**Background**
A rental firm hires out cleaning machines to pig, chicken and duck farms. Manure settles in narrow concrete channels where people now work with shovels and hoses, in ammonia and in the wet. The firm wants a low, tethered, tracked robot that pushes the manure out and flushes the channel while its operator stands outside. Hirers will drag it, ram it and leave it dirty.

**Goals**
- Push with 450 N, and lift 10 kg over a 230 mm sill.
- Clear a strip at least 650 mm wide in one pass: cut dried crust, and wipe wet slurry off uneven concrete.
- Travel at 14 m/min or more.
- Wash ahead, aimed up to 50° to either side, and rinse a 600 mm strip behind.
- Show the operator the work in the dark.
- Stop and hold if supply or control link fails.
- Let a depot fitter change a worn track with hand tools.

**Constraints**
- Channels are 850 mm wide. With its tool at the floor the robot must pass under 520 mm.
- It travels on a tail lift: at most 1,100 mm long with the tool in any position, and 110 kg.
- Supply: 48 V, 600 W, down the tether.
- Water: two hoses at 10 bar, on G1/2 couplings.
- IP67, 0 to 40 °C, hosed down daily.
- Volume: 200 a year.
- Price: middle of the market. Cost matters, but a unit off hire costs the firm more.
- The maker is a general machine builder that cuts, forms, welds, machines and assembles metal. It buys in castings, mouldings, rubber, plastics, heat treatment, coatings and electronics.

The designer's answer:

**What the channel and the push ask for**

The 450 N push needs grip. I budget 80 kg, but the pieces as sized add up to about 91 kg, or 893 N on the floor. The wiper takes about 33 N of that, so the tracks need a friction of 450 / 860 = 0.52. On wet concrete that is not certain. A lighter machine would push less, so I don't chase mass below the limit.

The other hard cases are a full blade at the lowest arm position, where the lift has its shortest lever, and immersion to 1 m, which puts 10 kPa on every flat wall.

**A hull between the tracks**

A hull above the belts would be roomy. But the belts reach 322 mm at the sprockets, and a hull 200 mm deep on top of them uses up the 520 mm before the camera is fitted. So the hull, 400 mm wide and 520 mm long, lies between two 120 mm belts. Its lid slopes at 17.5°: the gear motors need height at the rear, and the front stays low for the arms and the spray head.

The sprockets sit high, with their axis 220 mm up, so the belts run in a triangle. A sprocket at floor level would save height but would keep the shaft seals in slurry.

**Stainless sheet, cut and folded**

Painted steel loses its coat to the first hirer who drags it along a wall, and a moulded hull needs a tool that 200 a year won't repay. I use 304 sheet, laser-cut, folded and TIG-welded. The hull is 2.5 mm: its floor, 395 mm between the sides, sees about 0.38 × 0.01 × 395² / 2.5² = 95 MPa under immersion, against a yield of 205.

Welding distorts, so the lid's rim and the drive bosses are machined afterwards. The lid closes metal to metal on a 4 mm O-ring in a groove 3.1 mm deep, squeezed by 22%. Its sixteen M6 screws stand outside the ring in blind holes. Bosses on the walls are blind too, so no mounting screw opens a leak.

**Turning the tracks without heating the hull**

Nine sprocket gaps at 60 mm pitch give 540 mm a turn; 30 rpm makes 16.2 m/min. The belt pulls at a radius of 86 mm, so half the push needs 225 × 0.086 = 19 N·m a side. The drive is rated at 29 N·m, 45 at peak, and the rest covers belt drag.

A worm at 100:1 would lose about half its input, some 90 W a side in a sealed box. A helical-hypoid gearbox at 85% keeps the drive's loss near 40 W. Its hollow shaft slides onto the drive shaft, and a torque arm takes the reaction through a soft bush.

The shaft runs in two 6205 bearings. If I allow 1 kN of belt load, the shaft's keyway under the hub sees 51 N·m over 640 mm³, or 80 MPa in bending. Fatigue there and at the sharp shoulder behind it must be worked out. Two lip seals run on a hardened 420 sleeve, which can be replaced without scrapping the shaft.

Wheels and sprocket drums are turned from acetal, which doesn't corrode. The drum's gaps open into its bore, so the belt teeth press muck through. The sprocket hub is powder-coated aluminium.

**A blade that doesn't dig in**

A floating blade follows the floor, but the push acts about 237 mm below the arm pivot and turns the blade downward: 107 N·m, or 210 N taken off the tracks at the edge. So two self-locking actuators hold the blade with its steel edge 7 mm clear, and a 5 mm nitrile wiper behind it meets the floor. For crust the blade pitches forward by up to 30°, in steps of 15°, and the steel edge leads. A detent pin in each bracket holds the pitch; with the blade right forward, a push at the edge puts 225 × 211 / 66 = 719 N on it, of 15 kN in single shear.

One central actuator would stand in front of the camera, so each arm has its own, rated at 2,000 N. Blade and arms weigh in at about 54 N·m and the payload at 46. At the lowest position, on a 44 mm lever, that is 1,140 N each. While scraping, on a 49 mm lever, the push and the empty blade take 1,640 N each. Push and payload together take about 2,130 N: the screws hold it, being self-locking to 4,000 N, but can't lift it. The stroke of 40 mm takes 11 s.

The arm is a box of two 2 mm plates, 38 mm apart. A 4 mm tie joins each pivot to its actuator post, so most of the pull closes above the lid and not through it.

**Water outside, electrics inside**

No water joint lies inside the hull. A manifold behind it feeds two separate lines, each with its own ball valve. The 10 mm tube with a 1 mm wall sees about 4 MPa at 10 bar.

The front nozzle sweeps ±60° and tilts. Its jet pushes with 0.2 kg/s × 45 m/s = 9 N, 17 mm off the sweep axis, or 0.15 N·m. The 3.5 N·m sweep motor has the rest for O-ring drag. The jet passes through the tilt axis, so the 1 N·m tilt motor turns against its seals and the nozzle's own weight.

The rear nozzle's 120° fan leaves 205 mm from the floor, measured along its axis, and lands 2 × 205 × tan 60° = 710 mm wide.

Drivers, converter and control board stand on one tray. Each kind of lead has its own plug, so none fits a socket of another kind; left and right of one kind can still be swapped. The lid's cables enter through glands and lie in loops inside, so it lifts far enough to unplug them. The fuse is changed from outside. The camera sits behind glass in its own sealed neck, with two lamps in the nose.

**Putting it together, and changing a belt**

Lamps, tether socket and fuse holder go in first, then the tray, shaft cartridges, gear motors, running gear, lid, water, arms and blade. For a belt change, the front axle slides back 40 mm in its slot, the outer sprocket ring comes off with nine screws, and the belt winds off over the wheels. A jack screw sets the tension.

The arms and actuators stand on the lid and must come off before it opens, as must the front nozzle's pipe. Belts, wiper and nozzles wear, and none of them needs the hull open. For other repairs, the firm has yet to say if the time off hire will do.

**Check against the brief**

- Width: met, 736 mm of 850 over the axle screws. These stand 8 mm outside the 720 mm blade and will meet the walls first, so their heads must be sunk.
- Height: met, 461 mm of 520 with the blade down. Raised, the arms reach 567 mm. Hose ends must stay within 95 mm above the couplings.
- Length: met, 987 mm of 1,100 at worst, with the blade raised.
- Mass: met by the sum of the pieces, about 91 kg of 110.
- Speed: met, 16.2 m/min against 14, at the rated motor speed.
- Push: the drives and actuators give it; grip is to be tested. If it falls short, ballast up to 110 kg lowers the friction needed to 0.43.
- Payload: the actuators lift it, and the wiper, the lowest point, clears 264 mm. The robot must stop pushing first. Stress in arms and lid is to be tested.
- Strip: width met, 720 mm for crust and 660 mm for slurry. Outside the wiper the edge leaves 7 mm, so a 600 mm wiper would fall 50 mm short of the strip. How well the edge cuts, and the wiper follows uneven concrete, is to be tested.
- Wash: the aim is met with the blade raised, ±60°. With the blade at the floor the jet can't reach the ground just ahead of it, and washes the strip behind it. That stays open until the firm agrees to a separate washing pass. The 710 mm rinse is to be tested.
- Sight in the dark: missed with the blade down. It shades the lamps and hides 322 × 436 / 78 = 1,800 mm of floor from the camera, so a camera and lamp must be added above it, and tested.
- Power: 394 W for the tracks at peak and about 178 W for the rest make 572 W without the brake coils, which must be added. The drivers' 5 A limits allow 86 W more and must be lowered. That leaves little to spare, so it is to be tested.
- Water: met for the G1/2 couplings and the pipe; joints are to be pressure-tested.
- Stop and hold: the brakes give 0.5 × 100 = 50 N·m a side, more than the drives' peak. Link loss is to be tested.
- Track change: to be tried with hand tools.
- IP67: to be tested, through the vent port. It doesn't cover jets, so daily hosing needs its own test.
- Ammonia: it can crack stressed brass, so the nozzles, tilt eye, coupling sleeves, spare gland and tether socket must change to stainless.
- Heat: about 100 W over 0.7 m² warms the walls by some 18 K; to be tested at 40 °C.
- Price: not costed; to be done before release.

design.py (build123d, millimetres) builds the pieces and their assembly, and ends with product, the parts list, where each made piece names the folder of its shop programs. Its other words: bodies: what moves as one, the first standing still; joins: how the copies of a body hold; joints: a tree, each at 0 in the pose drawn; stops: copies that meet at the end of a range; loops: pins that close a linkage; couples: gears, screws, belts and cables; rolls: how it runs on the floor; cables: drawn only; order: each copy with the way it comes from, and how far; show: about six seconds of the product at work; along: threaded on before the wire is fixed; carries: the load of its use; yearly: how many are made in a year; spec: the ratings, loads, sizes and flows of such a product; drives: what moves each axis; tools: tool points with their payload; tolerances: datums, sizes and fits that matter, by piece. Part 1 of 4:

FILE: design.py
"""Tethered crawler that pushes and flushes manure out of barn channels.

x runs to the rear from the front idlers, y to the robot's right, z up from the floor.
"""
from math import acos, atan2, cos, degrees, hypot, radians, sin, tan

from build123d import *


SIDES = (-1, 1)  # left, right
BASE = (Align.CENTER, Align.CENTER, Align.MIN)
HANG = (Align.CENTER, Align.CENTER, Align.MAX)
CLEAR = {3: 3.4, 4: 4.5, 5: 5.5, 6: 6.6, 8: 9, 10: 11}  # clearance holes, ISO 273
COARSE = {3: 0.5, 4: 0.7, 5: 0.8, 6: 1, 8: 1.25, 10: 1.5}  # pitches, ISO 261
BEND_R = {1.5: 1.5, 2: 2.5, 2.5: 3, 3: 4, 4: 5, 5: 6.5}  # inside radius for each sheet thickness
EDGE_BREAK = 0.3  # brushed onto the edges of pieces that are too long to tumble
G14, G14_PITCH, G14_DRILL = 13.157, 1.337, 11.8  # G1/4, ISO 228
G12, G12_PITCH, G12_DRILL = 20.955, 1.814, 19  # G1/2, ISO 228
TAPER_L, STAND_OFF = 10, 2  # R1/4 and R1/2 tapers, ISO 7-1, seal in the thread and stop this short of the face, at any angle
BONDED = {12: (12.7, 18, 1.5), 16: (16.7, 24, 1.5), 28: (28.7, 37, 2), G14: (13.7, 20.6, 2), G12: (21.5, 28.6, 2.5)}  # bonded seals: bore, outside, thickness

# Rubber tracks, 120 x 60 x 29
TRACK_W, TRACK_LINKS, BELT_T = 120, 29, 8
TRACK_Y = 236  # inner edge
BLOCK_L, BLOCK_W, BLOCK_H, BLOCK_ROW = 26, 30, 12, 42
TOOTH_BASE, TOOTH_TIP, TOOTH_H, TOOTH_W = 36, 13, 26, 80
ARCH_R = 2600  # the top run bows upward

# Wheels
IDLER_D, IDLER_HUB, ROLLER_D, ROLLER_HUB = 120, 44, 90, 32
DISC_T, WHEEL_BORE = 16, 24
WHEELBASE, ROLLER_X = 600, 326
IDLER_Z, ROLLER_Z = BLOCK_H + BELT_T + IDLER_D / 2, BLOCK_H + BELT_T + ROLLER_D / 2
AXLES = [(0, IDLER_Z), (ROLLER_X, ROLLER_Z), (WHEELBASE, IDLER_Z)]
AXLE_D, WHEEL_BEARING_D, WHEEL_BEARING_W = 17, 35, 10  # bearing 6003
WHEEL_SEAT, WHEEL_SEAT_L = WHEEL_BEARING_D - 0.1, WHEEL_BEARING_W + 0.3
WHEEL_GROOVE, WHEEL_SLOT = 37.4, 2  # an O-ring 35 x 1.5 grips and seals each outer ring when the acetal swells, wet and warm
AXLE_FLANGE, AXLE_SPIGOT, AXLE_STEP, AXLE_BORE = 34, 20, 22, 8.5
FRONT_FLANGE, FRONT_SPIGOT = 60, 13.5
END_WASHER_T, SPACER_L = 4, TRACK_W - 2 * WHEEL_BEARING_W

# Sprockets
DRIVE_X, DRIVE_Z = 521, 220
RING_D, RING_BORE, RING_T = 164, 84, 8
TEETH, RING_CIRCLE, TOOTH_PHASE, RING_THREAD = 9, 134, 24, 14
DRUM_L, DRUM_BORE, DRUM_PILOT = TRACK_W - 2 * RING_T, 78, 3
GAP_ROOT, GAP_R, GAP_FLANK = 51, 15.5, 15
MUD_D, MUD_RIM = 108, 12  # a recess in the bore opens the root of every gap
HUB_D, HUB_L, HUB_BORE, HUB_WASHER_D, HUB_WASHER_T = 44, 40, 20, 30, 5
HUB_PILOT, HUB_SKIRT, HUB_RECESS = 7, 68, 6  # the hub laps over the nose of the cartridge, as a labyrinth
RING_SCREWS = [(RING_CIRCLE / 2 * cos(radians(k * 360 / TEETH)), RING_CIRCLE / 2 * sin(radians(k * 360 / TEETH))) for k in range(TEETH)]

# Hull
HULL_T, HULL_HALF = 2.5, 200
NOSE_X, NOSE_Z, TAIL_X, TAIL_Z, FLOOR_Z, CHINE = 102, 159, 622, 262, 58, 24
SLOPE, RIM_L, RIM_W, LID_LIP = 17.5, 440, 25, 2
RIM_T, LID_T, RIM_THREAD, RIM_DRILL = 11, 3, 8.5, 10  # the rim is faced from 12 mm plate
RIM_CORNER, RIM_HOLD = 50, 34  # a hole in each corner of the opening holds the rim in its jig
RIM_HOLES = [(RIM_L / 2 + k * (RIM_L / 2 + LID_LIP - RIM_HOLD), s * (HULL_HALF - RIM_HOLD)) for k in SIDES for s in SIDES]
CORD, CORD_EDGE, CORD_R, CORD_SLOT, CORD_DEEP = 4, 19.4, 20, 5.2, 3.1  # the lid's O-ring and the middle line of its groove
CORD_L, CORD_W = RIM_L + 2 * (LID_LIP - CORD_EDGE), 2 * (HULL_HALF - CORD_EDGE)
LID_PLANE = Plane((NOSE_X, 0, NOSE_Z), (cos(radians(SLOPE)), 0, sin(radians(SLOPE))), (-sin(radians(SLOPE)), 0, cos(radians(SLOPE))))
CREST = (NOSE_X + RIM_L * cos(radians(SLOPE)), NOSE_Z + RIM_L * sin(radians(SLOPE)))
HULL_PATH = [(NOSE_X, NOSE_Z), (NOSE_X, FLOOR_Z + CHINE), (NOSE_X + CHINE, FLOOR_Z), (TAIL_X - CHINE, FLOOR_Z), (TAIL_X, FLOOR_Z + CHINE), (TAIL_X, TAIL_Z), CREST]
TAIL_SLOPE = degrees(atan2(CREST[1] - TAIL_Z, TAIL_X - CREST[0]))
LID_EDGE, LID_PITCH = 10, 124
LID_ROW, LID_ENDS = HULL_HALF - LID_EDGE, (LID_EDGE - LID_LIP, RIM_L + LID_LIP - LID_EDGE)
LID_SCREWS = [(u, s * y) for u in LID_ENDS for s in SIDES for y in (LID_PITCH / 2, LID_ROW)]
LID_SCREWS += [(u, s * LID_ROW) for s in SIDES for u in (136, 234, 272, 390)]  # one close behind each post
DOWELS, DOWEL_D, DOWEL_L, DOWEL_DEEP = [(LID_ENDS[1], 0), (72, LID_ROW)], 6, 24, 9  # they keep the lid on its slope when the screws are out
LAMP_Y, LAMP_Z, STEM_D, STEM_L = 138, 137, 16, 14  # stems M16 x 1.5
SOCKET_Y, SOCKET_Z, SOCKET_D, SOCKET_L = 35, 190, 28, 16
FUSE_Y, FUSE_Z, FUSE_L = 40, 140, 42  # the main fuse is changed from outside
EYE_Y, EYE_Z = 105, 102
GLAND_D = 12  # M12 x 1.5
VENT_BACK = 30  # from the rear edge of the hull

# Track beams, side plates and tensioners
BEAM_W, BEAM_H, BEAM_T, BEAM_R, BEAM_Z, BEAM_SLOT = 25, 50, 2, 4, 72, 14
BEAM_FRONT, BEAM_JOINT = -45, 250  # butt welded, so that the slotted length fits the mill
PLATE_T, PLATE_Y, PLATE_FRONT, PLATE_LOW, PLATE_END, PLATE_TOP, PLATE_HOLE = 2, HULL_HALF + BEAM_W, -10, 26, 48, 75, 104
PLATE_BOSSES = [(160, 140), (400, 215), (595, 165)]
BOSS_D, BOSS_PLAY, BOSS_L, BOSS_THREAD = 25, 0.2, BEAM_W, 17
TENSION_OUT, TENSION_IN = 15, 40  # travel of the front axle; run right in, it lets the teeth of the belt over the idler
SLOT_AT, SLOT_RUN = ((TENSION_IN - TENSION_OUT) / 2, IDLER_Z), TENSION_IN + TENSION_OUT
SLIDE_L, SLIDE_H, SLIDE_T, JACK_Z, JACK_L, JACK_THREAD = 60, 40, 20, 64, 150, 25  # slide and stop lie inside the beam
SLIDE_Y = PLATE_Y - BEAM_T - SLIDE_T / 2
STOP_X, STOP_L, STOP_SEAT, STOP_SCREWS = 98, 25, 6, [(112, 68), (112, 85)]
STOP_PLATE_AT, STOP_PLATE_L, STOP_PLATE_H, STOP_PLATE_T = (109, 76.5), 28, 36, 4
AXLE_SHOULDER = TRACK_Y - PLATE_Y - PLATE_T
AXLE_TAIL, AXLE_NOSE = 0.5 - PLATE_T, AXLE_SHOULDER + TRACK_W - 0.5
FRONT_TAIL = AXLE_TAIL - BEAM_T

# Track drives, measured outward from the face of the drive boss
DRIVE_Y = 208
DRIVE_BOSS_D, DRIVE_BOSS_PILOT, DRIVE_BOSS_L, DRIVE_BOSS_THREAD = 108, 100, 20, 13
CARTRIDGE_D, CARTRIDGE_IN, CARTRIDGE_OUT, FLANGE_D, FLANGE_T, FLANGE_CIRCLE = 66, -48, 32, 100, 9, 84
SHAFT_D, SHAFT_TIGHT, DRIVE_BEARING_D, DRIVE_BEARING_W, DRIVE_BEARINGS = 25, 0.01, 52, 15, (-41, -1)  # bearing 6205 on k6
SEAL_D, SEAL_W, SPIGOT_GROOVE, SPIGOT_SLOT, SPIGOT_RING_Z = 47, 7, 61.2, 4, -8  # two seals 32 x 47 x 7, O-ring 60 x 3
WEAR_D, WEAR_BORE, WEAR_LEAD, WEAR_LEAD_D, WEAR_RING_SLOT = 32, 25.05, 3, 29.2, 4  # the hard sleeve under the seals, lead-in to DIN 3760
CLIP_D, CLIP_SLOT, CLIP_Z = 55, 2.15, DRIVE_BEARINGS[0] - 0.1  # DIN 472 for a 52 bore
KEY_W, KEY_L, KEY_DEEP, KEY_HUB, END_THREAD = 6, 28, 3.5, 2.8, 19  # DIN 6885 A
BOX_Y, BOX_W, BOX_SLEEVE, BOX_BORE, BOX_CIRCLE, BOX_PILOT, MOTOR_DROP = 111, 72, 78, 18, 75, 60, 40  # helical-hypoid gearbox with the faces of a size 040
BOX_SHOULDER, HUB_SHOULDER = BOX_Y + BOX_SLEEVE / 2 - DRIVE_Y, TRACK_Y - DRIVE_Y
WEAR_IN, WEAR_OUT = DRIVE_BEARINGS[1] + DRIVE_BEARING_W, HUB_SHOULDER + HUB_RECESS
SEAT_END = WEAR_OUT - WEAR_RING_SLOT
E_CLIP_D, E_CLIP_T, E_CLIP_SLOT, E_CLIP_Z = 12, 1.3, 1.35, BOX_SHOULDER - BOX_SLEEVE - 0.4  # DIN 6799
SHAFT_IN, SHAFT_OUT = BOX_SHOULDER - BOX_SLEEVE - 6, HUB_SHOULDER + HUB_L - 0.5
KEYS = [(BOX_BORE, BOX_SHOULDER - 24), (HUB_BORE, (WEAR_OUT + HUB_SHOULDER + HUB_L) / 2)]
TORQUE_T, TORQUE_END, TORQUE_POST_D, TORQUE_PIN_D, TORQUE_PIN_L = 6, 13, 30, 10, 22
TORQUE_BUSH_D, TORQUE_LIP_D, TORQUE_LIP, TORQUE_PLAY = 16, 22, 3, 2  # the arm floats along the pin in a soft bush
TORQUE_AT, TORQUE_Y = (TAIL_X - HULL_T - TORQUE_POST_D / 2 - DRIVE_X, 0), BOX_Y + BOX_W / 2 + TORQUE_T
TORQUE_POST_L = HULL_HALF - HULL_T - TORQUE_Y - TORQUE_LIP - TORQUE_PLAY
MOTOR_FACE, MOTOR_L, MOTOR_SIZE, GEAR_RATIO = -70, 115, 80, 100

# Deck house
HOUSE_T, HOUSE_FRONT, HOUSE_REAR, HOUSE_HALF, HOUSE_CORNER = 2, 235, 465, 134, 28
DECK_Z, DECK_T = 326, 2
HOUSE_PATH = [(HOUSE_REAR, HOUSE_HALF), (HOUSE_FRONT + HOUSE_CORNER, HOUSE_HALF), (HOUSE_FRONT, HOUSE_HALF - HOUSE_CORNER)]
HOUSE_PATH += [(x, -y) for x, y in reversed(HOUSE_PATH)]
HATCH_AT, HATCH_L, HATCH_W = 266, 200, 230  # opening under the house
SWEEP_Y = -40  # the spray head stands to the left of the camera's line of sight
SWEEP_GLAND, TILT_GLAND = (SWEEP_Y, 291), (-89, 305)  # in the front wall
REAR_GLANDS, DECK_GLAND = [(s * 30, 308) for s in SIDES], (395, 0)  # actuators, camera
STUD_D, STUD_L, STUD_THREAD = 12, 16, 10  # blind M5 bosses

# Arms
ARM_Y, ARM_GAP, ARM_T, STRIP_T = 172, 38, 2, 2
ARM_W = ARM_GAP + 2 * ARM_T
PIVOT, KNEE, RAM_PIN = (286, 295), (-49, 396), (421, 328)
CROWN, BROW, CROOK, TIP_R, PIVOT_R = (-43, 383, 42), (-123, 337, 4), (10, 304, -25), 15, 18
CROSS_AT, CROSS_D, CROSS_T = (-102, 297), 22, 2
SLEEVE_D, SLEEVE_PLAY, SLEEVE_BORE, BUSH_D, ARM_HUB_D, SPACER_D, SPACER_BORE = 12, 0.05, 8.2, 14, 20, 16, 8.5
WASHER_T = 1.6  # ISO 7089, M8
POST_T, POST_GAP, RAM_POST_L, RAM_POST_TOP = 4, ARM_W + 3, 20, 340
POST_HOLE, RAM_SLOT_Z, RAM_POST_EDGE, TIE_TOP, TIE_VENT = 8.2, 314, 3, 312, 5
POST_BOX, POST_BOX_T, POST_BOX_R, POST_BOX_Z = 30, 3, 5, 257
RAM_D, RAM_BARREL, RAM_PLUG, ROD_D, EYE_D = 35, 420, 30, 20, 24
LIFT_RANGE = (-5, 27.5)  # 40 mm of stroke
WIPER_TOUCH = -1.7  # the lift at which the wiper meets the floor; to scrape, the actuators hold the blade 3 mm lower, with its steel edge 7 mm clear
RAM_L = hypot(RAM_PIN[0] - KNEE[0], RAM_PIN[1] - KNEE[1])
RAM_RISE = degrees(atan2(KNEE[1] - RAM_PIN[1], RAM_PIN[0] - KNEE[0]))

# Blade: depth and height are measured from its edge, in the plane of its mouth
BLADE_T, BLADE_HALF, BLADE_H, BLADE_LEAN, BLADE_EDGE = 3, 360, 314, 7, (-232, 27)
BLADE_DEEP, BLADE_END, BLADE_FLAT, BLADE_RAMP = 62, 35, 125, 2  # the ramp rises 2 in 1
RAMP_RISE = degrees(atan2(BLADE_RAMP, 1))
BLADE_AT = Location((BLADE_EDGE[0], 0, BLADE_EDGE[1]), (0, BLADE_LEAN, 0))
WING_RUN = BLADE_HALF - BLADE_T - BLADE_FLAT
WING_L, WING_ANGLE = hypot(WING_RUN, BLADE_DEEP - BLADE_END), degrees(atan2(BLADE_DEEP - BLADE_END, WING_RUN))
WING_SCREWS = [(run, h) for run in (48, 80) for h in (142, 178)]
BRACKET_T, BRACKET_LOW, BRACKET_RUN, BRACKET_RIM = 5, 116, 94, 12
PITCH_PIN, PITCH_ARM, PITCH_RANGE = (92, 190), 45, 30
INDEX_ARM, INDEX_STEPS, INDEX_D, INDEX_HOLE, INDEX_GRIP, PIN_PULL = 66, 2, 8, 8.3, 50, 40  # a detent pin holds the pitch in steps of 15 degrees
WIPER_HALF, WIPER_T, WIPER_TOP, WIPER_END = 330, 5, 5, 46  # a rubber lip trails behind the edge and follows the floor; measured from the bend of its rail
RAIL_T, RAIL_DEPTH, RAIL_FOOT, RAIL_LEG, RAIL_DROP = 2, 18, 14, 21, 56
CLAMP_T, CLAMP_W, WIPER_ROW, WIPER_PITCH, WIPER_COUNT = 2.5, 16, 13, 90, 8
WIPER_SCREWS = [(WIPER_ROW, (k - (WIPER_COUNT - 1) / 2) * WIPER_PITCH) for k in range(WIPER_COUNT)]
TIP, LOCK, INDEX = [(p.X, p.Z) for p in ((BLADE_AT * Pos(PITCH_PIN[0], 0, PITCH_PIN[1] + rise)).position for rise in (0, PITCH_ARM, INDEX_ARM))]

# Camera turret
HOOD_T, HOOD_HALF, HOOD_LEAN = 1.5, 107, 5  # the welded side seams stay square
HOOD_FRONT, HOOD_REAR, HOOD_TOP = 256, 452, 461
HOOD_PATH = [(HOOD_REAR, DECK_Z), (HOOD_REAR, 422), (322, HOOD_TOP), (287, HOOD_TOP), (HOOD_FRONT, 444), (HOOD_FRONT, DECK_Z)]
FACET_RUN, FACET_H, FACET_TIP = 28, 112, 2.5  # the three-cornered facet at each front corner
FACET_IN = FACET_H * tan(radians(HOOD_LEAN))
WINDOW_Z, WINDOW_X, WINDOW_W, WINDOW_H, FRAME_W, FRAME_H, FRAME_R, FRAME_T, FRAME_EDGE = 400, 238, 62, 52, 96, 84, 12, 10, 1.5
WINDOW_SCREWS = [(s * 42, k * 22) for s in SIDES for k in (-1, 0, 1)] + [(k * 26, s * 36) for s in SIDES for k in (-1, 0, 1)]
WINDOW_FLANGE_T, WINDOW_GASKET_T, GLASS_W, GLASS_H, GLASS_R, GLASS_T, GLASS_PLAY = 12, 3, 72, 62, 8, 4, 0.6
GLASS_SEAT = GLASS_T + 0.8 * WINDOW_GASKET_T  # frame on flange, the gasket is squeezed by a fifth
NECK_W, NECK_H, NECK_T, NECK_L, NECK_R, CAMERA_HOLES, CAMERA_LIFT, CAMERA_THREAD = 70, 60, 2, 60, 4, 32, 25, 7
CAMERA_L, COLLAR_L = 44, 6.5  # a foam collar takes up the 5.4 mm between the lens hood and the glass
CLIP_X, CLIP_W, CLIP_H, CLIP_FOOT_Y, CLIP_SCREW_H = 417, 18, 28, 121, 19
CLIP_T, CLIP_FOOT, CLIP_REACH, FRONT_CLIP_Y = 2, 20, 12, 25
SPARE_GLAND = (-86, 352)  # M16 x 1.5, in the rear wall

# Rear guard and water inlets
GUARD_T, GUARD_X, GUARD_LEFT, GUARD_RIGHT, GUARD_TOP, GUARD_BAR_Z, GUARD_LIP = 2.5, 672, -160, 173, 418, 332, 18
GUARD_LEG_Y, GUARD_POST_Y, GUARD_EAR_X = -19, 150, 592
GUARD_LOW = 200
INLET_X, INLET_YS, MANIFOLD_TOP = (TAIL_X + GUARD_X) / 2, (-166, -101), 268
MANIFOLD_W, MANIFOLD_H, MANIFOLD_ENDS, MANIFOLD_PORT_Z = GUARD_X - TAIL_X, 35, (-184, -71), 245
VALVE_H, VALVE_BALL_Z, VALVE_THREAD = 50, 26, 11
PIPE_D, PIPE_T, PIPE_R, PIPE_Y, FITTING_STOP, PORT_THREAD = 10, 1, 20, CLIP_FOOT_Y + CLIP_REACH, 15, 9
PORT_SPOT = 22  # spot face for the bonded seal of a fitting
FEED_JOG, RINSE_JOG = (250, 72), (-115, -70)
RINSE_X, RINSE_RUN_Z, RINSE_LEAN = TAIL_X + STUD_L - PIPE_D / 2, 170, 45  # the floor nozzle lies close to the hull, between the tracks, and its fan passes just behind them
LUG_T, LUG_W = 4, 16
DECK_LUGS = [(x, CLIP_FOOT_Y) for x in (290, 452)]
TAIL_LUGS = [(90, MANIFOLD_PORT_Z - CLIP_REACH), (-30, RINSE_RUN_Z + CLIP_REACH)]
CLIP_FEET = [(x, s * y) for x, y in ((CLIP_X, CLIP_FOOT_Y), (HOOD_FRONT - CLIP_REACH, FRONT_CLIP_Y)) for s in SIDES]
SPARE_SCREW = (DECK_LUGS[1][0], -CLIP_FOOT_Y)  # closes the boss for a lug on the left side
DECK_SCREWS = CLIP_FEET + DECK_LUGS + [SPARE_SCREW]

# Spray head
SWEEP_X, BOOM_Z, BOOM_T, BOOM_W, BOOM_H, BOOM_FRONT, RIB_L = 44, 311, 3, 64, 30, 22, 18
SWEEP_SCREWS, SWEEP_THREAD, SWEEP_SINK = [(x, s * 15) for x in (-13, 35) for s in SIDES], 6, 8  # gear motor 58 x 40
SWIVEL_ENDS, SWIVEL_W, SWIVEL_H, SWIVEL_PORT = (-22, 44), 50, 40, 24
SWIVEL_RINGS, SWIVEL_GROOVE, SWIVEL_SLOT = (14, 34), 19.2, 2.65  # O-rings 16 x 2
SPINDLE_D, SPINDLE_PLAY, SPINDLE_BORE, SPINDLE_SCREW_Z, SWEEP_SHAFT, SWEEP_SHAFT_OUT = 16, 0.06, 7, 5.5, 8, 12
SPINDLE_END_D, SPINDLE_END_L, WAIST_D, WAIST_L, RING_LEAD = 14, 8.5, 11.5, 3, 20  # the O-rings meet only cones of 20 degrees
HEAD_D, HEAD_L, TILT_Z, PLUG_D, PLUG_L = 28, 30, 53, 8, 8  # head of the spindle, and its taper plug M8 x 1
SPINDLE_TOP = SWIVEL_H + 1 + HEAD_L
TILT_REACH, TILT_SIDE, TILT_EYE, TILT_NECK, TILT_NECK_D, TILT_UP, TILT_DOWN = 44, 17, 18, 32, 17, 50, 75
TILT_RINGS, TILT_GROOVE = 6.5, 14.4  # its two O-rings 12 x 1.5
TILT_SEAT = HEAD_D / 2 + STAND_OFF - TILT_REACH
TILT_FACE, TILT_SHAFT, TILT_FLAT, TILT_SHAFT_OUT = 32, 6, 0.5, 14  # the tilt motor's face, measured to the left from the swivel's eye, and its shaft
TILT_BOX_L, TILT_BOX_W, TILT_BOX_T, TILT_BOX_END, TILT_PLUG = 46, 32, 25, 14.5, 86  # its gear case, and the way from its shaft to each end
TILT_SCREWS, TILT_THREAD = [(x, s * 9) for x in (-8, 25) for s in SIDES], 6
MOUNT_T, MOUNT_LAP, MOUNT_SHAFT_HOLE, MOUNT_SCREWS, MOUNT_THREAD = 3, 18, 11, [(0, s * 9) for s in SIDES], 8.5  # the motor's mount, on the head of the spindle
MOUNT_RUN = 5  # its slots, in which it follows the swivel to wherever the taper thread has stopped
FORK_D, FORK_BORE, FORK_HUB, FORK_SLOT = 32, 26, 14, TILT_NECK_D + 0.2  # the fork takes the swivel's neck
FORK_TIP, FORK_ROOT, FORK_FLOOR, FORK_BACK, FORK_SCREW, FORK_END = -5, 9.5, 17, 20, 24, 28  # measured to the left from the swivel's eye
SOCKET_BORE, SOCKET_FLOOR, HOLDER_D, HOLDER_HEEL, HOLDER_NOSE, HOLDER_EDGE = 10.1, 4.5, 18, -9, 20, 3.5  # the floor nozzle's holder, about the axis of its pipe
HOLDER_BORE, HOLDER_CROSS = 7, 6

# Electrics
TRAY_X, TRAY_L, TRAY_W, TRAY_T = 300, 300, 296, 2
TRAY_Z = FLOOR_Z + HULL_T + STUD_L + TRAY_T
TRAY_SCREWS = [(TRAY_X + k * 138, s * 55) for k in SIDES for s in SIDES]
UNITS = {  # middle, length, width and height of each unit on the tray
    "left driver": ((368, -109), 118, 76, 34), "right driver": ((368, 109), 118, 76, 34), "converter": ((368, 0), 110, 74, 32),
    "contactor": ((258, -122), 76, 44, 48), "terminals": ((255, 122), 86, 34, 24),
}
PROBE_XS, PROBE_SIZE, PROBE_PINS, PROBE_GAP = (163, 437), (44, 20, 14), 8, 1  # a leak sensor across each end of the tray; its pins end just above the floor
UNIT_SCREWS = [(x + k * (length / 2 - 5), y) for (x, y), length, _, _ in UNITS.values() for k in SIDES] + [(x, s * (PROBE_SIZE[0] / 2 - 5)) for x in PROBE_XS for s in SIDES]
BOARD_X, BOARD_L, BOARD_W, BOARD_T, BOARD_LIFT = 232, 110, 150, 1.6, 8
BOARD_HOLES = [(k * (BOARD_L / 2 - 5), s * y) for k in SIDES for s, y in ((-1, BOARD_W / 2 - 5), (0, 0), (1, BOARD_W / 2 - 5))]
BOARD_Z = TRAY_Z + BOARD_LIFT
PLUGS = {  # middle of each keyed socket on the board
    "supply": (44, 22), "tether": (22, 36), "camera": (22, -36), "sweep": (38, 0), "tilt": (26, -66), "left driver": (44, -54), "right driver": (44, 54), "left actuator": (0, -56), "right actuator": (0, 56),
    "contactor": (-28, -56), "front probe": (-28, 56), "rear probe": (24, 62), "left lamp": (-44, -36), "right lamp": (-44, 36),
}
TERMINAL_Y, TERMINAL_H = 22, 17  # the two plugs on each driver and the converter


# Sketch helpers

def polar(centre, radius, angle):
    return (centre[0] + radius * cos(radians(angle)), centre[1] + radius * sin(radians(angle)))


def heading(a, b):
    return degrees(atan2(b[1] - a[1], b[0] - a[0]))


def turn(a, b, c):
    """Degrees by which the way from a over b to c turns left."""
    return (heading(b, c) - heading(a, b) + 180) % 360 - 180


def outline(plane, *corners):
    """A polygon; a corner (u, v, radius) is rounded."""
    with BuildSketch(plane) as sketch:
        with BuildLine():
            marks = []
            for a, b, c in zip(corners[-1:] + corners, corners, corners[1:] + corners[:1]):
                reach = b[2] * tan(radians(abs(turn(a, b, c)) / 2)) if len(b) > 2 else 0
                marks.append((polar(b, reach, heading(b, a)), polar(b, reach, heading(b, c))))
                if reach:
                    RadiusArc(*marks[-1], -b[2] if turn(a, b, c) > 0 else b[2])
            for (_, start), (end, _) in zip(marks, marks[1:] + marks[:1]):
                Line(start, end)
        make_face()
    return sketch.sketch


def half(*corners):
    """The half section of a round piece; a corner (r, z, size) is chamfered."""
    points = []
    for a, b, c in zip(corners[-1:] + corners, corners, corners[1:] + corners[:1]):
        points += [polar(b, b[2], heading(b, a)), polar(b, b[2], heading(b, c))] if len(b) > 2 else [b]
    return outline(Plane.XZ, *points)


def groove(d, top, z, width):
    return half((d / 2, z - width / 2), (top / 2, z - width / 2), (top / 2, z + width / 2), (d / 2, z + width / 2))


def strip(plane, path, t, r):
    """The section of a bent strip whose metal lies to the left of the path."""
    near, far = [path[0]], [polar(path[0], t, heading(*path[:2]) + 90)]
    for a, b, c in zip(path, path[1:], path[2:]):
        angle = turn(a, b, c)
        near.append((*b, r + t if angle > 0 else r))
        far.append((*polar(b, t / cos(radians(angle / 2)), heading(a, b) + angle / 2 + 90), r if angle > 0 else r + t))
    return outline(plane, *near, path[-1], polar(path[-1], t, heading(*path[-2:]) + 90), *reversed(far))


def panels(plane, path, t, r, span):
    """The flats and bends of a strip that turns left only; span(points) gives its two edges there. Pairs of sketch and depth."""
    pieces, start, edges = [], path[0], span(path[:1])
    for a, b, c in zip(path, path[1:], path[2:] + [None]):
        angle = turn(a, b, c) if c else 0
        reach = (r + t) * tan(radians(angle / 2))
        end, onward = polar(b, reach, heading(b, a)), polar(b, reach, heading(a, b) + angle)
        last, length = span([end, onward]), hypot(end[0] - start[0], end[1] - start[1])
        along, inward = (plane.from_local_coords(polar((0, 0), 1, heading(a, b) + k)) - plane.origin for k in (0, 90))
        face = Plane(plane.from_local_coords(start), along, -inward)
        pieces.append((outline(face, (0, edges[0]), (length, last[0]), (length, last[1]), (0, edges[1])), inward * t))
        if c:
            centre = polar(end, r + t, heading(a, b) + 90)
            with BuildSketch(plane.offset(last[0])) as bend:
                with BuildLine():
                    outer, inner = [CenterArc(centre, radius, heading(a, b) - 90, angle) for radius in (r + t, r)]
                    Line(outer @ 0, inner @ 0)
                    Line(outer @ 1, inner @ 1)
                make_face()
            pieces.append((bend.sketch, plane.z_dir * (last[1] - last[0])))
        start, edges = onward, last
    return pieces


def facing(a, b):
    """Where the tangent from circle a to circle b, (u, v, radius), faces."""
    return heading(a, b) - degrees(acos(max(-1, min(1, (a[2] - b[2]) / hypot(b[0] - a[0], b[1] - a[1])))))


def tangent(a, b):
    return polar(a, a[2], facing(a, b)), polar(b, b[2], facing(a, b))


def corner(a, b, c):
    """Where the two tangents at circle b meet."""
    angle = (facing(b, c) - facing(a, b) + 180) % 360 - 180
    return polar(b, b[2] / cos(radians(angle / 2)), facing(a, b) + angle / 2)


def wrapped(plane, *circles):
    """The outline that runs counter-clockwise round these circles; a negative radius is a hollow."""
    with BuildSketch(plane) as sketch:
        with BuildLine():
            for a, b, c in zip(circles[-1:] + circles, circles, circles[1:] + circles[:1]):
                sweep_angle = (facing(b, c) - facing(a, b)) % 360 - (360 if b[2] < 0 else 0)
                ThreePointArc(*[polar(b, b[2], facing(a, b) + k * sweep_angle) for k in (0, 0.5, 1)])
                if (Vector(tangent(b, c)[0]) - Vector(tangent(b, c)[1])).length > 0.01:
                    Line(*tangent(b, c))
        make_face()
    return sketch.sketch


def tube(start, way, *points):
    """Section and centre line of a water pipe, bent at each of the points but the last, where it ends."""
    with BuildLine() as route:
        FilletPolyline(start, *points, radius=PIPE_R)
    with BuildSketch(Plane(start, z_dir=way)) as ring:
        Circle(PIPE_D / 2)
        Circle(PIPE_D / 2 - PIPE_T, mode=Mode.SUBTRACT)
    return ring.sketch, route.wire()


def deburred(blank, t):
    """A piece of the wall t, with both edges of its cut outline broken; holes stay as they are cut."""
    with BuildPart() as piece:
        add(blank)
        faces = piece.faces()
        holes = [edge for face in faces for wire in face.inner_wires() for edge in wire.edges()]
        edges = [edge for edge in piece.edges() if abs(edge.length - t) > 0.01 and edge not in holes]
        normals = [[face.normal_at(edge @ 0.5) for face in faces if edge in face.edges()] for edge in edges]
        chamfer([edge for edge, (a, b) in zip(edges, normals) if abs(a.dot(b)) < 0.01], EDGE_BREAK)
    return piece.part


# Places

def aim(point, way, x_way=None):
    """Origin at the point, z along the way."""
    return Location(Plane(point, x_way or ((0, 1, 0) if abs(way[0]) > 0.9 else (1, 0, 0)), way))


def out(side, at, y):
    """On a cross axis through at = (x, z), y from the middle, z pointing outward."""
    return aim((at[0], side * y, at[1]), (0, side, 0))


def inward(side, at, y):
    return aim((at[0], side * y, at[1]), (0, -side, 0))


def flank(side, y, t):
    """For a plate drawn in side view, with its inner face y from the middle."""
    return Pos(0, y + t if side > 0 else -y, 0)


def lid_top(x):
    return NOSE_Z + (RIM_T + LID_T) / cos(radians(SLOPE)) + (x - NOSE_X) * tan(radians(SLOPE))


def on_tail():
    """The place of the vent on the sloping rear deck, z pointing out of the hull."""
    x, z = polar((TAIL_X, TAIL_Z), VENT_BACK, 180 - TAIL_SLOPE)
    return Location((x, 0, z), (0, TAIL_SLOPE, 0))


def on_wing(side):
    """The front face of a blade wing: x runs outward along it, y up; z points to the rear on the right side."""
    way = (-sin(radians(WING_ANGLE)), side * cos(radians(WING_ANGLE)), 0)
    return Plane((BLADE_DEEP, side * BLADE_FLAT, 0), way, (way[1], -way[0], 0))


def on_hood(side):
    """The inner face of a turret side: y runs up it, z points to the left."""
    return Plane((0, side * HOOD_HALF, DECK_Z), (1, 0, 0), (0, -cos(radians(HOOD_LEAN)), -side * sin(radians(HOOD_LEAN))))


def on_facet(side):
    """The inner face of a turret corner: x runs to the rear along its foot, y up, z points to the left."""
    return Plane((HOOD_FRONT, side * (HOOD_HALF - FACET_IN), DECK_Z), (FACET_RUN, side * FACET_IN, 0), (side * FACET_IN, -FACET_RUN, 0))


# Hull

def make_hull_tub():
    with BuildPart() as tub:
        extrude(strip(Plane.XZ, HULL_PATH, HULL_T, BEND_R[HULL_T]), HULL_HALF - HULL_T, both=True)
        with Locations(*[aim((NOSE_X, s * LAMP_Y, LAMP_Z), (-1, 0, 0)) for s in SIDES], aim((TAIL_X, FUSE_Y, FUSE_Z), (1, 0, 0))):
            Hole(STEM_D / 2 + 0.2, HULL_T)
        with Locations(aim((TAIL_X, SOCKET_Y, SOCKET_Z), (1, 0, 0))):
            Hole(SOCKET_D / 2 + 0.2, HULL_T)
        with Locations(on_tail()):
            Hole(GLAND_D / 2 + 0.2, HULL_T)
    return tub.part


def hull_side_blank():
    with BuildPart() as side:
        extrude(outline(Plane.XZ, HULL_PATH[0], *[(*p, BEND_R[HULL_T] + HULL_T) for p in HULL_PATH[1:-1]], CREST), HULL_T, dir=(0, -1, 0))
        with Locations(Plane.XZ * Pos(DRIVE_X, DRIVE_Z)):
            Hole(DRIVE_BOSS_PILOT / 2 + 0.2)
    return side.part


def make_hull_side():
    return deburred(hull_side_blank(), HULL_T)


def lid_outline(inset=0, radius=2):
    """The edge that rim and lid share, or a line inside it."""
    with BuildSketch() as sketch:
        with Locations((RIM_L / 2, 0)):
            RectangleRounded(RIM_L + 2 * (LID_LIP - inset), 2 * (HULL_HALF - inset), radius)
    return sketch.sketch


def make_hull_rim():
    """Faced and grooved once the hull is welded. The screws and dowels stand outside the O-ring, in blind holes."""
    with BuildPart() as rim:
        extrude(lid_outline(), RIM_T)
        extrude(lid_outline(RIM_W, RIM_CORNER), RIM_T, mode=Mode.SUBTRACT)
        with Locations(*RIM_HOLES):
            Hole(CLEAR[6] / 2)
        with BuildSketch(Plane.XY.offset(RIM_T)):
            add(lid_outline(CORD_EDGE - CORD_SLOT / 2, CORD_R + CORD_SLOT / 2))
            add(lid_outline(CORD_EDGE + CORD_SLOT / 2, CORD_R - CORD_SLOT / 2), mode=Mode.SUBTRACT)
        extrude(amount=-CORD_DEEP, mode=Mode.SUBTRACT)
        with Locations(*[(*p, RIM_T) for p in LID_SCREWS]):
            CounterBoreHole((6 - COARSE[6]) / 2, 3, RIM_THREAD, RIM_DRILL)  # tapped M6
        with Locations(*[(*p, RIM_T) for p in DOWELS]):
            CounterBoreHole(DOWEL_D / 2 - 0.1, DOWEL_D / 2, DOWEL_DEEP, DOWEL_DEEP + 0.5)  # reamed
    return rim.part


def make_drive_boss():
    bore, lip = CARTRIDGE_D / 2, HULL_HALF - DRIVE_Y
    with BuildPart() as boss:
        revolve(half((bore, 0, 1), (DRIVE_BOSS_D / 2, 0, 1), (DRIVE_BOSS_D / 2, lip), (DRIVE_BOSS_PILOT / 2, lip), (DRIVE_BOSS_PILOT / 2, -DRIVE_BOSS_L, 1), (bore, -DRIVE_BOSS_L, 0.5)), Axis.Z)
        with PolarLocations(FLANGE_CIRCLE / 2, 6):
            blind_thread(6, DRIVE_BOSS_THREAD)
    return boss.part


def drill_depth(d, depth):
    """Depth to which the tap drill under a blind thread keeps its full diameter."""
    return depth + 3 * COARSE[d]


def blind_thread(d, depth):
    """Cuts a tapped blind hole down from each current location."""
    core, floor = (d - COARSE[d]) / 2, -drill_depth(d, depth)
    revolved = Solid.revolve(half((0, 0), (d / 2, 0), (d / 2, -depth), (core, -depth), (core, floor), (0, floor - core / tan(radians(70)))).face(), 360, Axis.Z)
    add(revolved, mode=Mode.SUBTRACT)


def blind_boss(d, length, thread, depth):
    """Welded to a wall by its closed end, so that no screw hole goes through."""
    with BuildPart() as boss:
        revolve(half((0, 0), (d / 2, 0, 0.5), (d / 2, length, 0.5), (0, length)), Axis.Z)
        with Locations((0, 0, length)):
            blind_thread(thread, depth)
    return boss.part


def make_plate_boss():
    return blind_boss(BOSS_D - BOSS_PLAY, BOSS_L, 8, BOSS_THREAD)


def make_torque_post():
    """Welded into the corner of side and rear wall. The torque arm slides onto its pin."""
    r, pin, end = TORQUE_POST_D / 2, TORQUE_PIN_D / 2 - 0.1, TORQUE_POST_L + TORQUE_PIN_L
    with BuildPart() as post:
        revolve(half((0, 0), (r, 0, 0.5), (r, TORQUE_POST_L, 0.5), (pin + 1, TORQUE_POST_L), (pin, TORQUE_POST_L + 1), (pin, end, 1.5), (0, end)), Axis.Z)
    return post.part


def make_small_boss():
    return blind_boss(STUD_D, STUD_L, 5, STUD_THREAD)


def rear_guard_blank():
    """Shields the water inlets and serves as the rear handle. Its left leg stands on the manifold, its right one on the hull."""
    r, back, low = BEND_R[GUARD_T], GUARD_X + GUARD_T, MANIFOLD_TOP - MANIFOLD_H
    relief, left = r + 2 * GUARD_T, GUARD_LEFT + GUARD_T
    with BuildPart() as guard:
        extrude(strip(Plane.XY.offset(GUARD_LOW), [(GUARD_X + GUARD_LIP, left), (back, left), (back, GUARD_RIGHT), (GUARD_EAR_X, GUARD_RIGHT)], GUARD_T, r), GUARD_TOP - relief - GUARD_LOW, dir=(0, 0, 1))
        window = [(GUARD_POST_Y, 0), (GUARD_POST_Y, GUARD_BAR_Z, 5), (GUARD_LEG_Y, GUARD_BAR_Z, 5), (GUARD_LEG_Y, low, 5), (-HULL_HALF, low), (-HULL_HALF, 0)]
        extrude(outline(Plane.YZ.offset(GUARD_X), *window), GUARD_LIP, dir=(1, 0, 0), mode=Mode.SUBTRACT)
        extrude(outline(Plane.XZ.offset(-GUARD_RIGHT), (0, 0), (TAIL_X, 0), (TAIL_X, GUARD_BAR_Z, 5), (0, GUARD_BAR_Z)), GUARD_T, dir=(0, -1, 0), mode=Mode.SUBTRACT)
        lip = [(GUARD_X + GUARD_LIP, GUARD_TOP), (GUARD_X, GUARD_TOP), (GUARD_X, GUARD_TOP - relief)]
        extrude(strip(Plane.XZ.offset(relief - GUARD_RIGHT), lip, GUARD_T, r), GUARD_RIGHT - GUARD_LEFT - 2 * relief, dir=(0, -1, 0))
    return guard.part


def make_rear_guard():
    return deburred(rear_guard_blank(), GUARD_T)


# Lid and deck house

def lid_blank():
    with BuildPart() as lid:
        extrude(lid_outline(), LID_T)
        with BuildSketch():
            with Locations((HATCH_AT, 0)):
                RectangleRounded(HATCH_L, HATCH_W, 25)
            with Locations(*LID_SCREWS):
                Circle(CLEAR[6] / 2)
            with Locations(DOWELS[0]):
                Circle(DOWEL_D / 2 + 0.15)
            with Locations(DOWELS[1]):
                SlotCenterToCenter(2, DOWEL_D + 0.3, rotation=heading(*DOWELS))
        extrude(amount=LID_T, mode=Mode.SUBTRACT)
    return lid.part


def make_lid():
    return deburred(lid_blank(), LID_T)


def make_house_wall():
    with BuildPart() as wall:
        for sketch, depth in panels(Plane.XY, HOUSE_PATH, HOUSE_T, BEND_R[HOUSE_T], lambda points: (lid_top(max(max(x for x, _ in points), HOUSE_FRONT + 1.5 * HOUSE_T)), DECK_Z - DECK_T)):
            extrude(sketch, depth.length, dir=depth)
        with Locations(*[aim((HOUSE_FRONT, *p), (-1, 0, 0)) for p in (SWEEP_GLAND, TILT_GLAND)]):
            Hole(GLAND_D / 2 + 0.2, HOUSE_T)
    return wall.part


def make_house_back():
    with BuildPart() as back:
        Box(2 * (HOUSE_HALF - HOUSE_T), DECK_Z - DECK_T - lid_top(HOUSE_REAR), HOUSE_T, align=(Align.CENTER, Align.MIN, Align.MAX))
        with Locations(*[(y, z - lid_top(HOUSE_REAR)) for y, z in REAR_GLANDS]):
            Hole(GLAND_D / 2 + 0.2)
    return back.part


def make_deck():
    with BuildPart() as deck:
        extrude(outline(Plane.XY, HOUSE_PATH[0], *[(*p, BEND_R[HOUSE_T] + HOUSE_T) for p in HOUSE_PATH[1:-1]], HOUSE_PATH[-1]), DECK_T, dir=(0, 0, 1))
        with Locations(*DECK_SCREWS):
            Hole(CLEAR[5] / 2)
        with Locations(DECK_GLAND):
            Hole(GLAND_D / 2 + 0.2)
    return deck.part


def make_arm_post():
    """The outer ear of an arm's pivot. All the pin holes are drilled in one jig once the lid is welded."""
    front, rear = PIVOT[0] - PIVOT_R, PIVOT[0] + PIVOT_R
    with BuildPart() as post:
        with BuildSketch(Plane.XZ):
            with BuildLine():
                Polyline((front, PIVOT[1]), (front, lid_top(front)), (rear, lid_top(rear)), (rear, PIVOT[1]))
                CenterArc(PIVOT, PIVOT_R, 0, 180)
            make_face()
        extrude(amount=POST_T)
        with Locations(Plane.XZ * Pos(*PIVOT)):
            Hole(POST_HOLE / 2)
    return post.part


def make_post_box():
    """Welded in between the two ears of a pivot; being closed, it takes the outer ear's moment over to the tie."""
    with BuildPart() as box:
        with BuildSketch():
            RectangleRounded(POST_BOX, POST_BOX, POST_BOX_R)
            RectangleRounded(POST_BOX - 2 * POST_BOX_T, POST_BOX - 2 * POST_BOX_T, POST_BOX_R - POST_BOX_T, mode=Mode.SUBTRACT)
        extrude(amount=POST_GAP)
    return box.part


def make_actuator_post():
    """Solid below its fork, so that both ears pull on the tie."""
    front, rear = RAM_PIN[0] - RAM_POST_L / 2, RAM_PIN[0] + RAM_POST_L / 2
    with BuildPart() as post:
        extrude(outline(Plane.XZ, (front, lid_top(front)), (rear, lid_top(rear)), (rear, RAM_POST_TOP), (front, RAM_POST_TOP)), POST_GAP / 2, both=True)
        chamfer(post.edges().filter_by(Axis.Y).group_by(Axis.Z)[-1], RAM_POST_EDGE)
        with Locations((RAM_PIN[0], 0, RAM_SLOT_Z)):
            Box(RAM_POST_L, ARM_GAP, RAM_POST_TOP - RAM_SLOT_Z, align=BASE, mode=Mode.SUBTRACT)
        with Locations(Plane.XZ * Pos(*RAM_PIN)):
            Hole(POST_HOLE / 2)
    return post.part


def make_post_tie():
    """The inner ear of the pivot, run back along the actuator's post: the pull closes in this plate, and the lid is spared."""
    front, rear = PIVOT[0] - PIVOT_R, RAM_PIN[0] + RAM_POST_L / 2 + POST_T
    with BuildPart() as tie:
        extrude(outline(Plane.XZ, (front, lid_top(front)), (rear, lid_top(rear)), (rear, TIE_TOP, 3), (front, TIE_TOP, PIVOT_R)), POST_T, dir=(0, -1, 0))
        with Locations(Plane.XZ * Pos(*PIVOT)):
            Hole(POST_HOLE / 2)
        with Locations(Plane.XZ * Pos(PIVOT[0], POST_BOX_Z - POST_BOX / 2 + POST_BOX_T + TIE_VENT / 2)):
            Hole(TIE_VENT / 2)  # vents the box for welding, and drains it
    return tie.part


def make_boom_rib():
    """Backs the house wall behind a flange of the boom."""
    front = HOUSE_FRONT + HOUSE_T
    with BuildPart() as rib:
        extrude(outline(Plane.XZ, *[(x, lid_top(x)) for x in (front, front + RIB_L)], *[(x, DECK_Z - DECK_T) for x in (front + RIB_L, front)]), HOUSE_T, dir=(0, -1, 0))
    return rib.part


def make_boom():
    path = [(BOOM_W / 2, -BOOM_H), (BOOM_W / 2, 0), (-BOOM_W / 2, 0), (-BOOM_W / 2, -BOOM_H)]
    with BuildPart() as boom:
        extrude(strip(Plane.YZ.offset(BOOM_FRONT - SWEEP_X), path, BOOM_T, BEND_R[BOOM_T]), HOUSE_FRONT - BOOM_FRONT, dir=(1, 0, 0))
        Hole(7, BOOM_T)
        with Locations(*SWEEP_SCREWS):
            Hole(CLEAR[4] / 2, BOOM_T)
    return boom.part


# Running gear

def beam(start, end):
    """Box section, welded along the hull; it carries the three axles of a track."""
    with BuildPart() as box:
        with BuildSketch(Plane.YZ.offset(start)):
            with Locations((0, BEAM_Z)):
                RectangleRounded(BEAM_W, BEAM_H, BEAM_R)
                RectangleRounded(BEAM_W - 2 * BEAM_T, BEAM_H - 2 * BEAM_T, BEAM_R - BEAM_T, mode=Mode.SUBTRACT)
        extrude(amount=end - start)
    return box.part


def make_tensioner_beam():
    with BuildPart() as front:
        add(beam(BEAM_FRONT, BEAM_JOINT))
        with BuildSketch(Plane.XZ):
            with Locations(SLOT_AT):
                SlotCenterToCenter(SLOT_RUN, BEAM_SLOT)
            with Locations(*STOP_SCREWS):
                Circle(CLEAR[6] / 2)  # drilled through both walls; the screws use the outer pair
        extrude(amount=BEAM_W, both=True, mode=Mode.SUBTRACT)
    return front.part


def make_track_beam():
    with BuildPart() as rear:
        add(beam(BEAM_JOINT, TAIL_X))
        chamfer(rear.edges().group_by(Axis.X)[-1], EDGE_BREAK)
        with Locations(*[Plane.XZ * Pos(*p) for p in AXLES[1:]]):
            Hole(BOSS_D / 2)
    return rear.part


def side_plate_blank():
    with BuildPart() as plate:
        extrude(wrapped(Plane.XZ, (PLATE_FRONT, PLATE_LOW + PLATE_END, PLATE_END), (WHEELBASE, PLATE_LOW + PLATE_END, PLATE_END), (DRIVE_X, DRIVE_Z, PLATE_TOP)), PLATE_T, dir=(0, -1, 0))
        with BuildSketch(Plane.XZ):
            with Locations((DRIVE_X, DRIVE_Z)):
                Circle(PLATE_HOLE / 2)
            with Locations(SLOT_AT):
                SlotCenterToCenter(SLOT_RUN, BEAM_SLOT)
            with Locations(*AXLES[1:]):
                Circle(AXLE_SPIGOT / 2 + 0.3)
            with Locations(*PLATE_BOSSES):
                Circle(CLEAR[8] / 2 + 0.5)
            with Locations(*STOP_SCREWS):
                Circle(CLEAR[6] / 2 + 0.5)
        extrude(amount=PLATE_T, mode=Mode.SUBTRACT)
    return plate.part


def make_side_plate():
    return deburred(side_plate_blank(), PLATE_T)

def axle(flange, spigot, tail):
    """One long screw draws it, and the inner rings on it, onto the beam."""
    shoulder, r, bore = AXLE_SHOULDER, AXLE_D / 2 - 0.01, AXLE_BORE / 2
    with BuildPart() as part:
        revolve(half((bore, tail), (spigot / 2, tail, 0.5), (spigot / 2, 0), (flange / 2, 0, 0.5), (flange / 2, shoulder - 1, 0.5), (AXLE_STEP / 2, shoulder - 1),
                     (AXLE_STEP / 2, shoulder), (r, shoulder), (r, AXLE_NOSE, 0.8), (bore, AXLE_NOSE)), Axis.Z)
    return part.part


def make_axle():
    return axle(AXLE_FLANGE, AXLE_SPIGOT, AXLE_TAIL)


def make_front_axle():
    """Its wide flange bridges the slot, and clamps side plate and beam against the slide."""
    return axle(FRONT_FLANGE, FRONT_SPIGOT, FRONT_TAIL)


def spool(d, hub):
    """Two discs that run on the edges of the belt, either side of its teeth."""
    seat, deep, w = WHEEL_SEAT / 2, WHEEL_SEAT_L, TRACK_W
    with BuildPart() as wheel:
        revolve(half((seat, 0, 0.5), (d / 2, 0, 1), (d / 2, DISC_T), (hub / 2, DISC_T), (hub / 2, w - DISC_T), (d / 2, w - DISC_T), (d / 2, w, 1), (seat, w, 0.5),
                     (seat, w - deep), (WHEEL_BORE / 2, w - deep), (WHEEL_BORE / 2, deep), (seat, deep)), Axis.Z)
        with Locations((0, 0, WHEEL_BEARING_W / 2), (0, 0, w - WHEEL_BEARING_W / 2)):
            Cylinder(WHEEL_GROOVE / 2, WHEEL_SLOT, mode=Mode.SUBTRACT)
    return wheel.part


def make_idler_wheel():
    return spool(IDLER_D, IDLER_HUB)


def make_road_wheel():
    return spool(ROLLER_D, ROLLER_HUB)


def sleeve(d, bore, length, edge=0.4):
    with BuildPart() as part:
        revolve(half((bore / 2, 0), (d / 2, 0, edge), (d / 2, length, edge), (bore / 2, length)), Axis.Z)
    return part.part


def make_bearing_spacer():
    return sleeve(AXLE_STEP, AXLE_D + 1, SPACER_L)


def make_end_washer():
    return ring(8.4, AXLE_STEP, END_WASHER_T)


def make_tension_slide():
    with BuildPart() as slide:
        with Locations((0, 0, BEAM_Z)):
            Box(SLIDE_L, SLIDE_T, SLIDE_H)
        with Locations(Plane.XZ * Pos(0, IDLER_Z)):
            Hole(4)  # tapped M8
        with Locations(Plane.YZ.offset(SLIDE_L / 2) * Pos(0, JACK_Z)):
            CounterBoreHole(5, CLEAR[10] / 2, SLIDE_L - JACK_THREAD)  # tapped M10
    return slide.part


def make_tension_stop():
    with BuildPart() as stop:
        with Locations((STOP_X + STOP_L / 2, 0, BEAM_Z)):
            Box(STOP_L, SLIDE_T, SLIDE_H)
        with Locations(*[Plane.XZ * Pos(*p) for p in STOP_SCREWS]):
            Hole(3)  # tapped M6
        with Locations(Plane.YZ.offset(STOP_X) * Pos(0, JACK_Z)):
            Hole(CLEAR[10] / 2, STOP_SEAT)  # seat for the tip of the jack screw
    return stop.part


def make_stop_plate():
    """Lies under the heads of the stop's two screws."""
    with BuildPart() as plate:
        with BuildSketch(Plane.XZ):
            with Locations(STOP_PLATE_AT):
                RectangleRounded(STOP_PLATE_L, STOP_PLATE_H, 2)
            with Locations(*STOP_SCREWS):
                Circle(CLEAR[6] / 2, mode=Mode.SUBTRACT)
        extrude(amount=STOP_PLATE_T)
    return plate.part


def make_bearing_cartridge():
    bore, spigot, nose = DRIVE_BEARING_D / 2, CARTRIDGE_D / 2 - 0.02, CARTRIDGE_D / 2
    shoulder, seal = WEAR_IN, CARTRIDGE_OUT - 2 * SEAL_W
    with BuildPart() as cartridge:
        revolve(half((bore, CARTRIDGE_IN, 0.8), (spigot, CARTRIDGE_IN, 1), (spigot, 0), (FLANGE_D / 2, 0, 0.5), (FLANGE_D / 2, FLANGE_T, 0.5), (nose, FLANGE_T), (nose, CARTRIDGE_OUT, 1),
                     (SEAL_D / 2, CARTRIDGE_OUT, 0.8), (SEAL_D / 2, seal), (22, seal), (22, shoulder), (bore, shoulder)), Axis.Z)
        revolve(groove(SPIGOT_GROOVE, CARTRIDGE_D, SPIGOT_RING_Z, SPIGOT_SLOT), Axis.Z, mode=Mode.SUBTRACT)
        with Locations((0, 0, CLIP_Z)):
            Cylinder(CLIP_D / 2, CLIP_SLOT, align=HANG, mode=Mode.SUBTRACT)
        with PolarLocations(FLANGE_CIRCLE / 2, 6):
            Hole(CLEAR[6] / 2)
    return cartridge.part


def make_drive_shaft():
    r, inner, outer, collar = (SHAFT_D + SHAFT_TIGHT) / 2, BOX_BORE / 2 - 0.01, HUB_BORE / 2 - 0.01, DRIVE_BEARINGS[0] + DRIVE_BEARING_W
    with BuildPart() as shaft:
        revolve(half((0, SHAFT_IN), (inner, SHAFT_IN, 0.8), (inner, BOX_SHOULDER), (r, BOX_SHOULDER, 0.8), (r, collar), (15, collar), (15, DRIVE_BEARINGS[1]), (r, DRIVE_BEARINGS[1]),
                     (r, SEAT_END, 0.5), (outer, SEAT_END), (outer, SHAFT_OUT, 0.8), (0, SHAFT_OUT)), Axis.Z)
        revolve(groove(E_CLIP_D, BOX_BORE, E_CLIP_Z - E_CLIP_SLOT / 2, E_CLIP_SLOT), Axis.Z, mode=Mode.SUBTRACT)
        for d, z in KEYS:
            with BuildSketch(Plane.YZ.offset(d / 2 - KEY_DEEP)):
                with Locations((0, z)):
                    SlotOverall(KEY_L, KEY_W, rotation=90)
            extrude(amount=KEY_W, mode=Mode.SUBTRACT)
        with Locations((0, 0, SHAFT_OUT)):
            blind_thread(8, END_THREAD)
    return shaft.part


def make_seal_sleeve():
    """Hardened and ground. It is slid on after the bearing, and clamped against it by the hub; an O-ring seals its bore."""
    r, bore, length = WEAR_D / 2, WEAR_BORE / 2, WEAR_OUT - WEAR_IN
    with BuildPart() as part:
        revolve(half((bore, 0, 0.3), (r, 0, 0.3), (r, length - WEAR_LEAD), (WEAR_LEAD_D / 2, length), (bore, length, 0.4)), Axis.Z)
    return part.part


def make_torque_arm():
    with BuildPart() as arm:
        extrude(wrapped(Plane.XZ, (0, 0, 48), (*TORQUE_AT, TORQUE_END)), TORQUE_T, dir=(0, -1, 0))
        with BuildSketch(Plane.XZ):
            Circle(BOX_PILOT / 2 + 0.15)
            with PolarLocations(BOX_CIRCLE / 2, 4, 45):
                Circle(CLEAR[6] / 2)
            with Locations(TORQUE_AT):
                Circle(TORQUE_BUSH_D / 2)
        extrude(amount=TORQUE_T, mode=Mode.SUBTRACT)
    return arm.part


def make_sprocket_hub():
    pilot = DRUM_BORE / 2 - 0.05
    with BuildPart() as hub:
        revolve(half((HUB_BORE / 2, HUB_RECESS, 0.5), (HUB_SKIRT / 2, HUB_RECESS), (HUB_SKIRT / 2, 0, 0.5), (RING_D / 2, 0, 1), (RING_D / 2, RING_T, 0.5), (pilot, RING_T),
                     (pilot, RING_T + HUB_PILOT, 0.5), (HUB_D / 2, RING_T + HUB_PILOT), (HUB_D / 2, HUB_L, 1), (HUB_BORE / 2, HUB_L, 0.5)), Axis.Z)
        Box(HUB_BORE / 2 + KEY_HUB, KEY_W, HUB_L, align=(Align.MIN, Align.CENTER, Align.MIN), mode=Mode.SUBTRACT)
        with Locations(*RING_SCREWS):
            Hole(CLEAR[6] / 2)
    return hub.part


def make_hub_washer():
    return ring(8.4, HUB_WASHER_D, HUB_WASHER_T)


def make_sprocket_ring():
    with BuildPart() as ring:
        revolve(half((RING_BORE / 2, 0, 1), (RING_D / 2, 0, 1), (RING_D / 2, RING_T), (RING_BORE / 2, RING_T)), Axis.Z)
        with Locations(*RING_SCREWS):
            Hole(CLEAR[6] / 2)
    return ring.part


def make_sprocket():
    """Takes the teeth of the belt in its gaps, between the flange of the hub and the ring. The teeth press muck through the open roots into the bore."""
    pilot, apex = RING_BORE / 2 - 0.1, (GAP_ROOT + GAP_R - GAP_R / sin(radians(GAP_FLANK)), 0)
    gap = outline(Plane.XY, (*apex, GAP_R), *[polar(apex, RING_D / 2, s * GAP_FLANK) for s in SIDES])
    with BuildPart() as sprocket:
        revolve(half((DRUM_BORE / 2, 0, 0.5), (RING_D / 2, 0), (RING_D / 2, DRUM_L), (pilot, DRUM_L), (pilot, DRUM_L + DRUM_PILOT, 0.5), (DRUM_BORE / 2, DRUM_L + DRUM_PILOT)), Axis.Z)
        with Locations((0, 0, DRUM_L / 2)):
            Cylinder(MUD_D / 2, DRUM_L - 2 * MUD_RIM, mode=Mode.SUBTRACT)
        with BuildSketch():
            with PolarLocations(0, TEETH, 180 / TEETH):
                add(gap)
        extrude(amount=DRUM_L, mode=Mode.SUBTRACT)
        with Locations(aim((0, 0, 0), (0, 0, -1)), (0, 0, DRUM_L)), Locations(*RING_SCREWS):
            blind_thread(6, RING_THREAD)
    return sprocket.part


# Arms

ARM_CIRCLES = [(*PIVOT, PIVOT_R), CROWN, BROW, (*TIP, TIP_R), CROOK]


def arm_plate_blank():
    with BuildPart() as plate:
        extrude(wrapped(Plane.XZ, *ARM_CIRCLES), ARM_T, dir=(0, -1, 0))
        with BuildSketch(Plane.XZ):
            with Locations(PIVOT):
                Circle(ARM_HUB_D / 2 + 0.1)
            with Locations(KNEE, TIP, LOCK):
                Circle(4.2)
            with Locations(INDEX):
                Circle(INDEX_HOLE / 2)
        extrude(amount=ARM_T, mode=Mode.SUBTRACT)
    return plate.part


def make_arm_plate():
    return deburred(arm_plate_blank(), ARM_T)


def make_arm_cap():
    """Closes the brow of the arm; over the knee and behind it the top is open for the actuator."""
    with BuildPart() as cap:
        extrude(strip(Plane.XZ, list(tangent(CROWN, BROW)), STRIP_T, 0), ARM_GAP / 2, both=True)
    return cap.part


def make_arm_belly():
    tip, pivot = ARM_CIRCLES[3], ARM_CIRCLES[0]
    bend, start, end = corner(tip, CROOK, pivot), tangent(tip, CROOK)[0], tangent(CROOK, pivot)[1]
    with BuildPart() as belly:
        extrude(strip(Plane.XZ, [polar(start, 15, heading(start, bend)), bend, polar(end, 20, heading(end, bend))], STRIP_T, -CROOK[2]), ARM_GAP / 2, both=True)
    return belly.part


def make_arm_hub():
    with BuildPart() as hub:
        revolve(half((BUSH_D / 2, 0, 0.4), (ARM_HUB_D / 2, 0, 0.4), (ARM_HUB_D / 2, ARM_W, 0.4), (BUSH_D / 2, ARM_W, 0.4)), Axis.Z)
    return hub.part


def make_arm_spacer():
    return sleeve(SPACER_D, SPACER_BORE, ARM_GAP)


def make_cross_tube():
    with BuildPart() as cross:
        Cylinder(CROSS_D / 2, 2 * ARM_Y - ARM_W)
        Hole(CROSS_D / 2 - CROSS_T)
    return cross.part


def make_pivot_sleeve():
    return sleeve(SLEEVE_D - SLEEVE_PLAY, SLEEVE_BORE, POST_GAP)


def make_eye_sleeve():
    return sleeve(SLEEVE_D - SLEEVE_PLAY, SLEEVE_BORE, ARM_GAP)
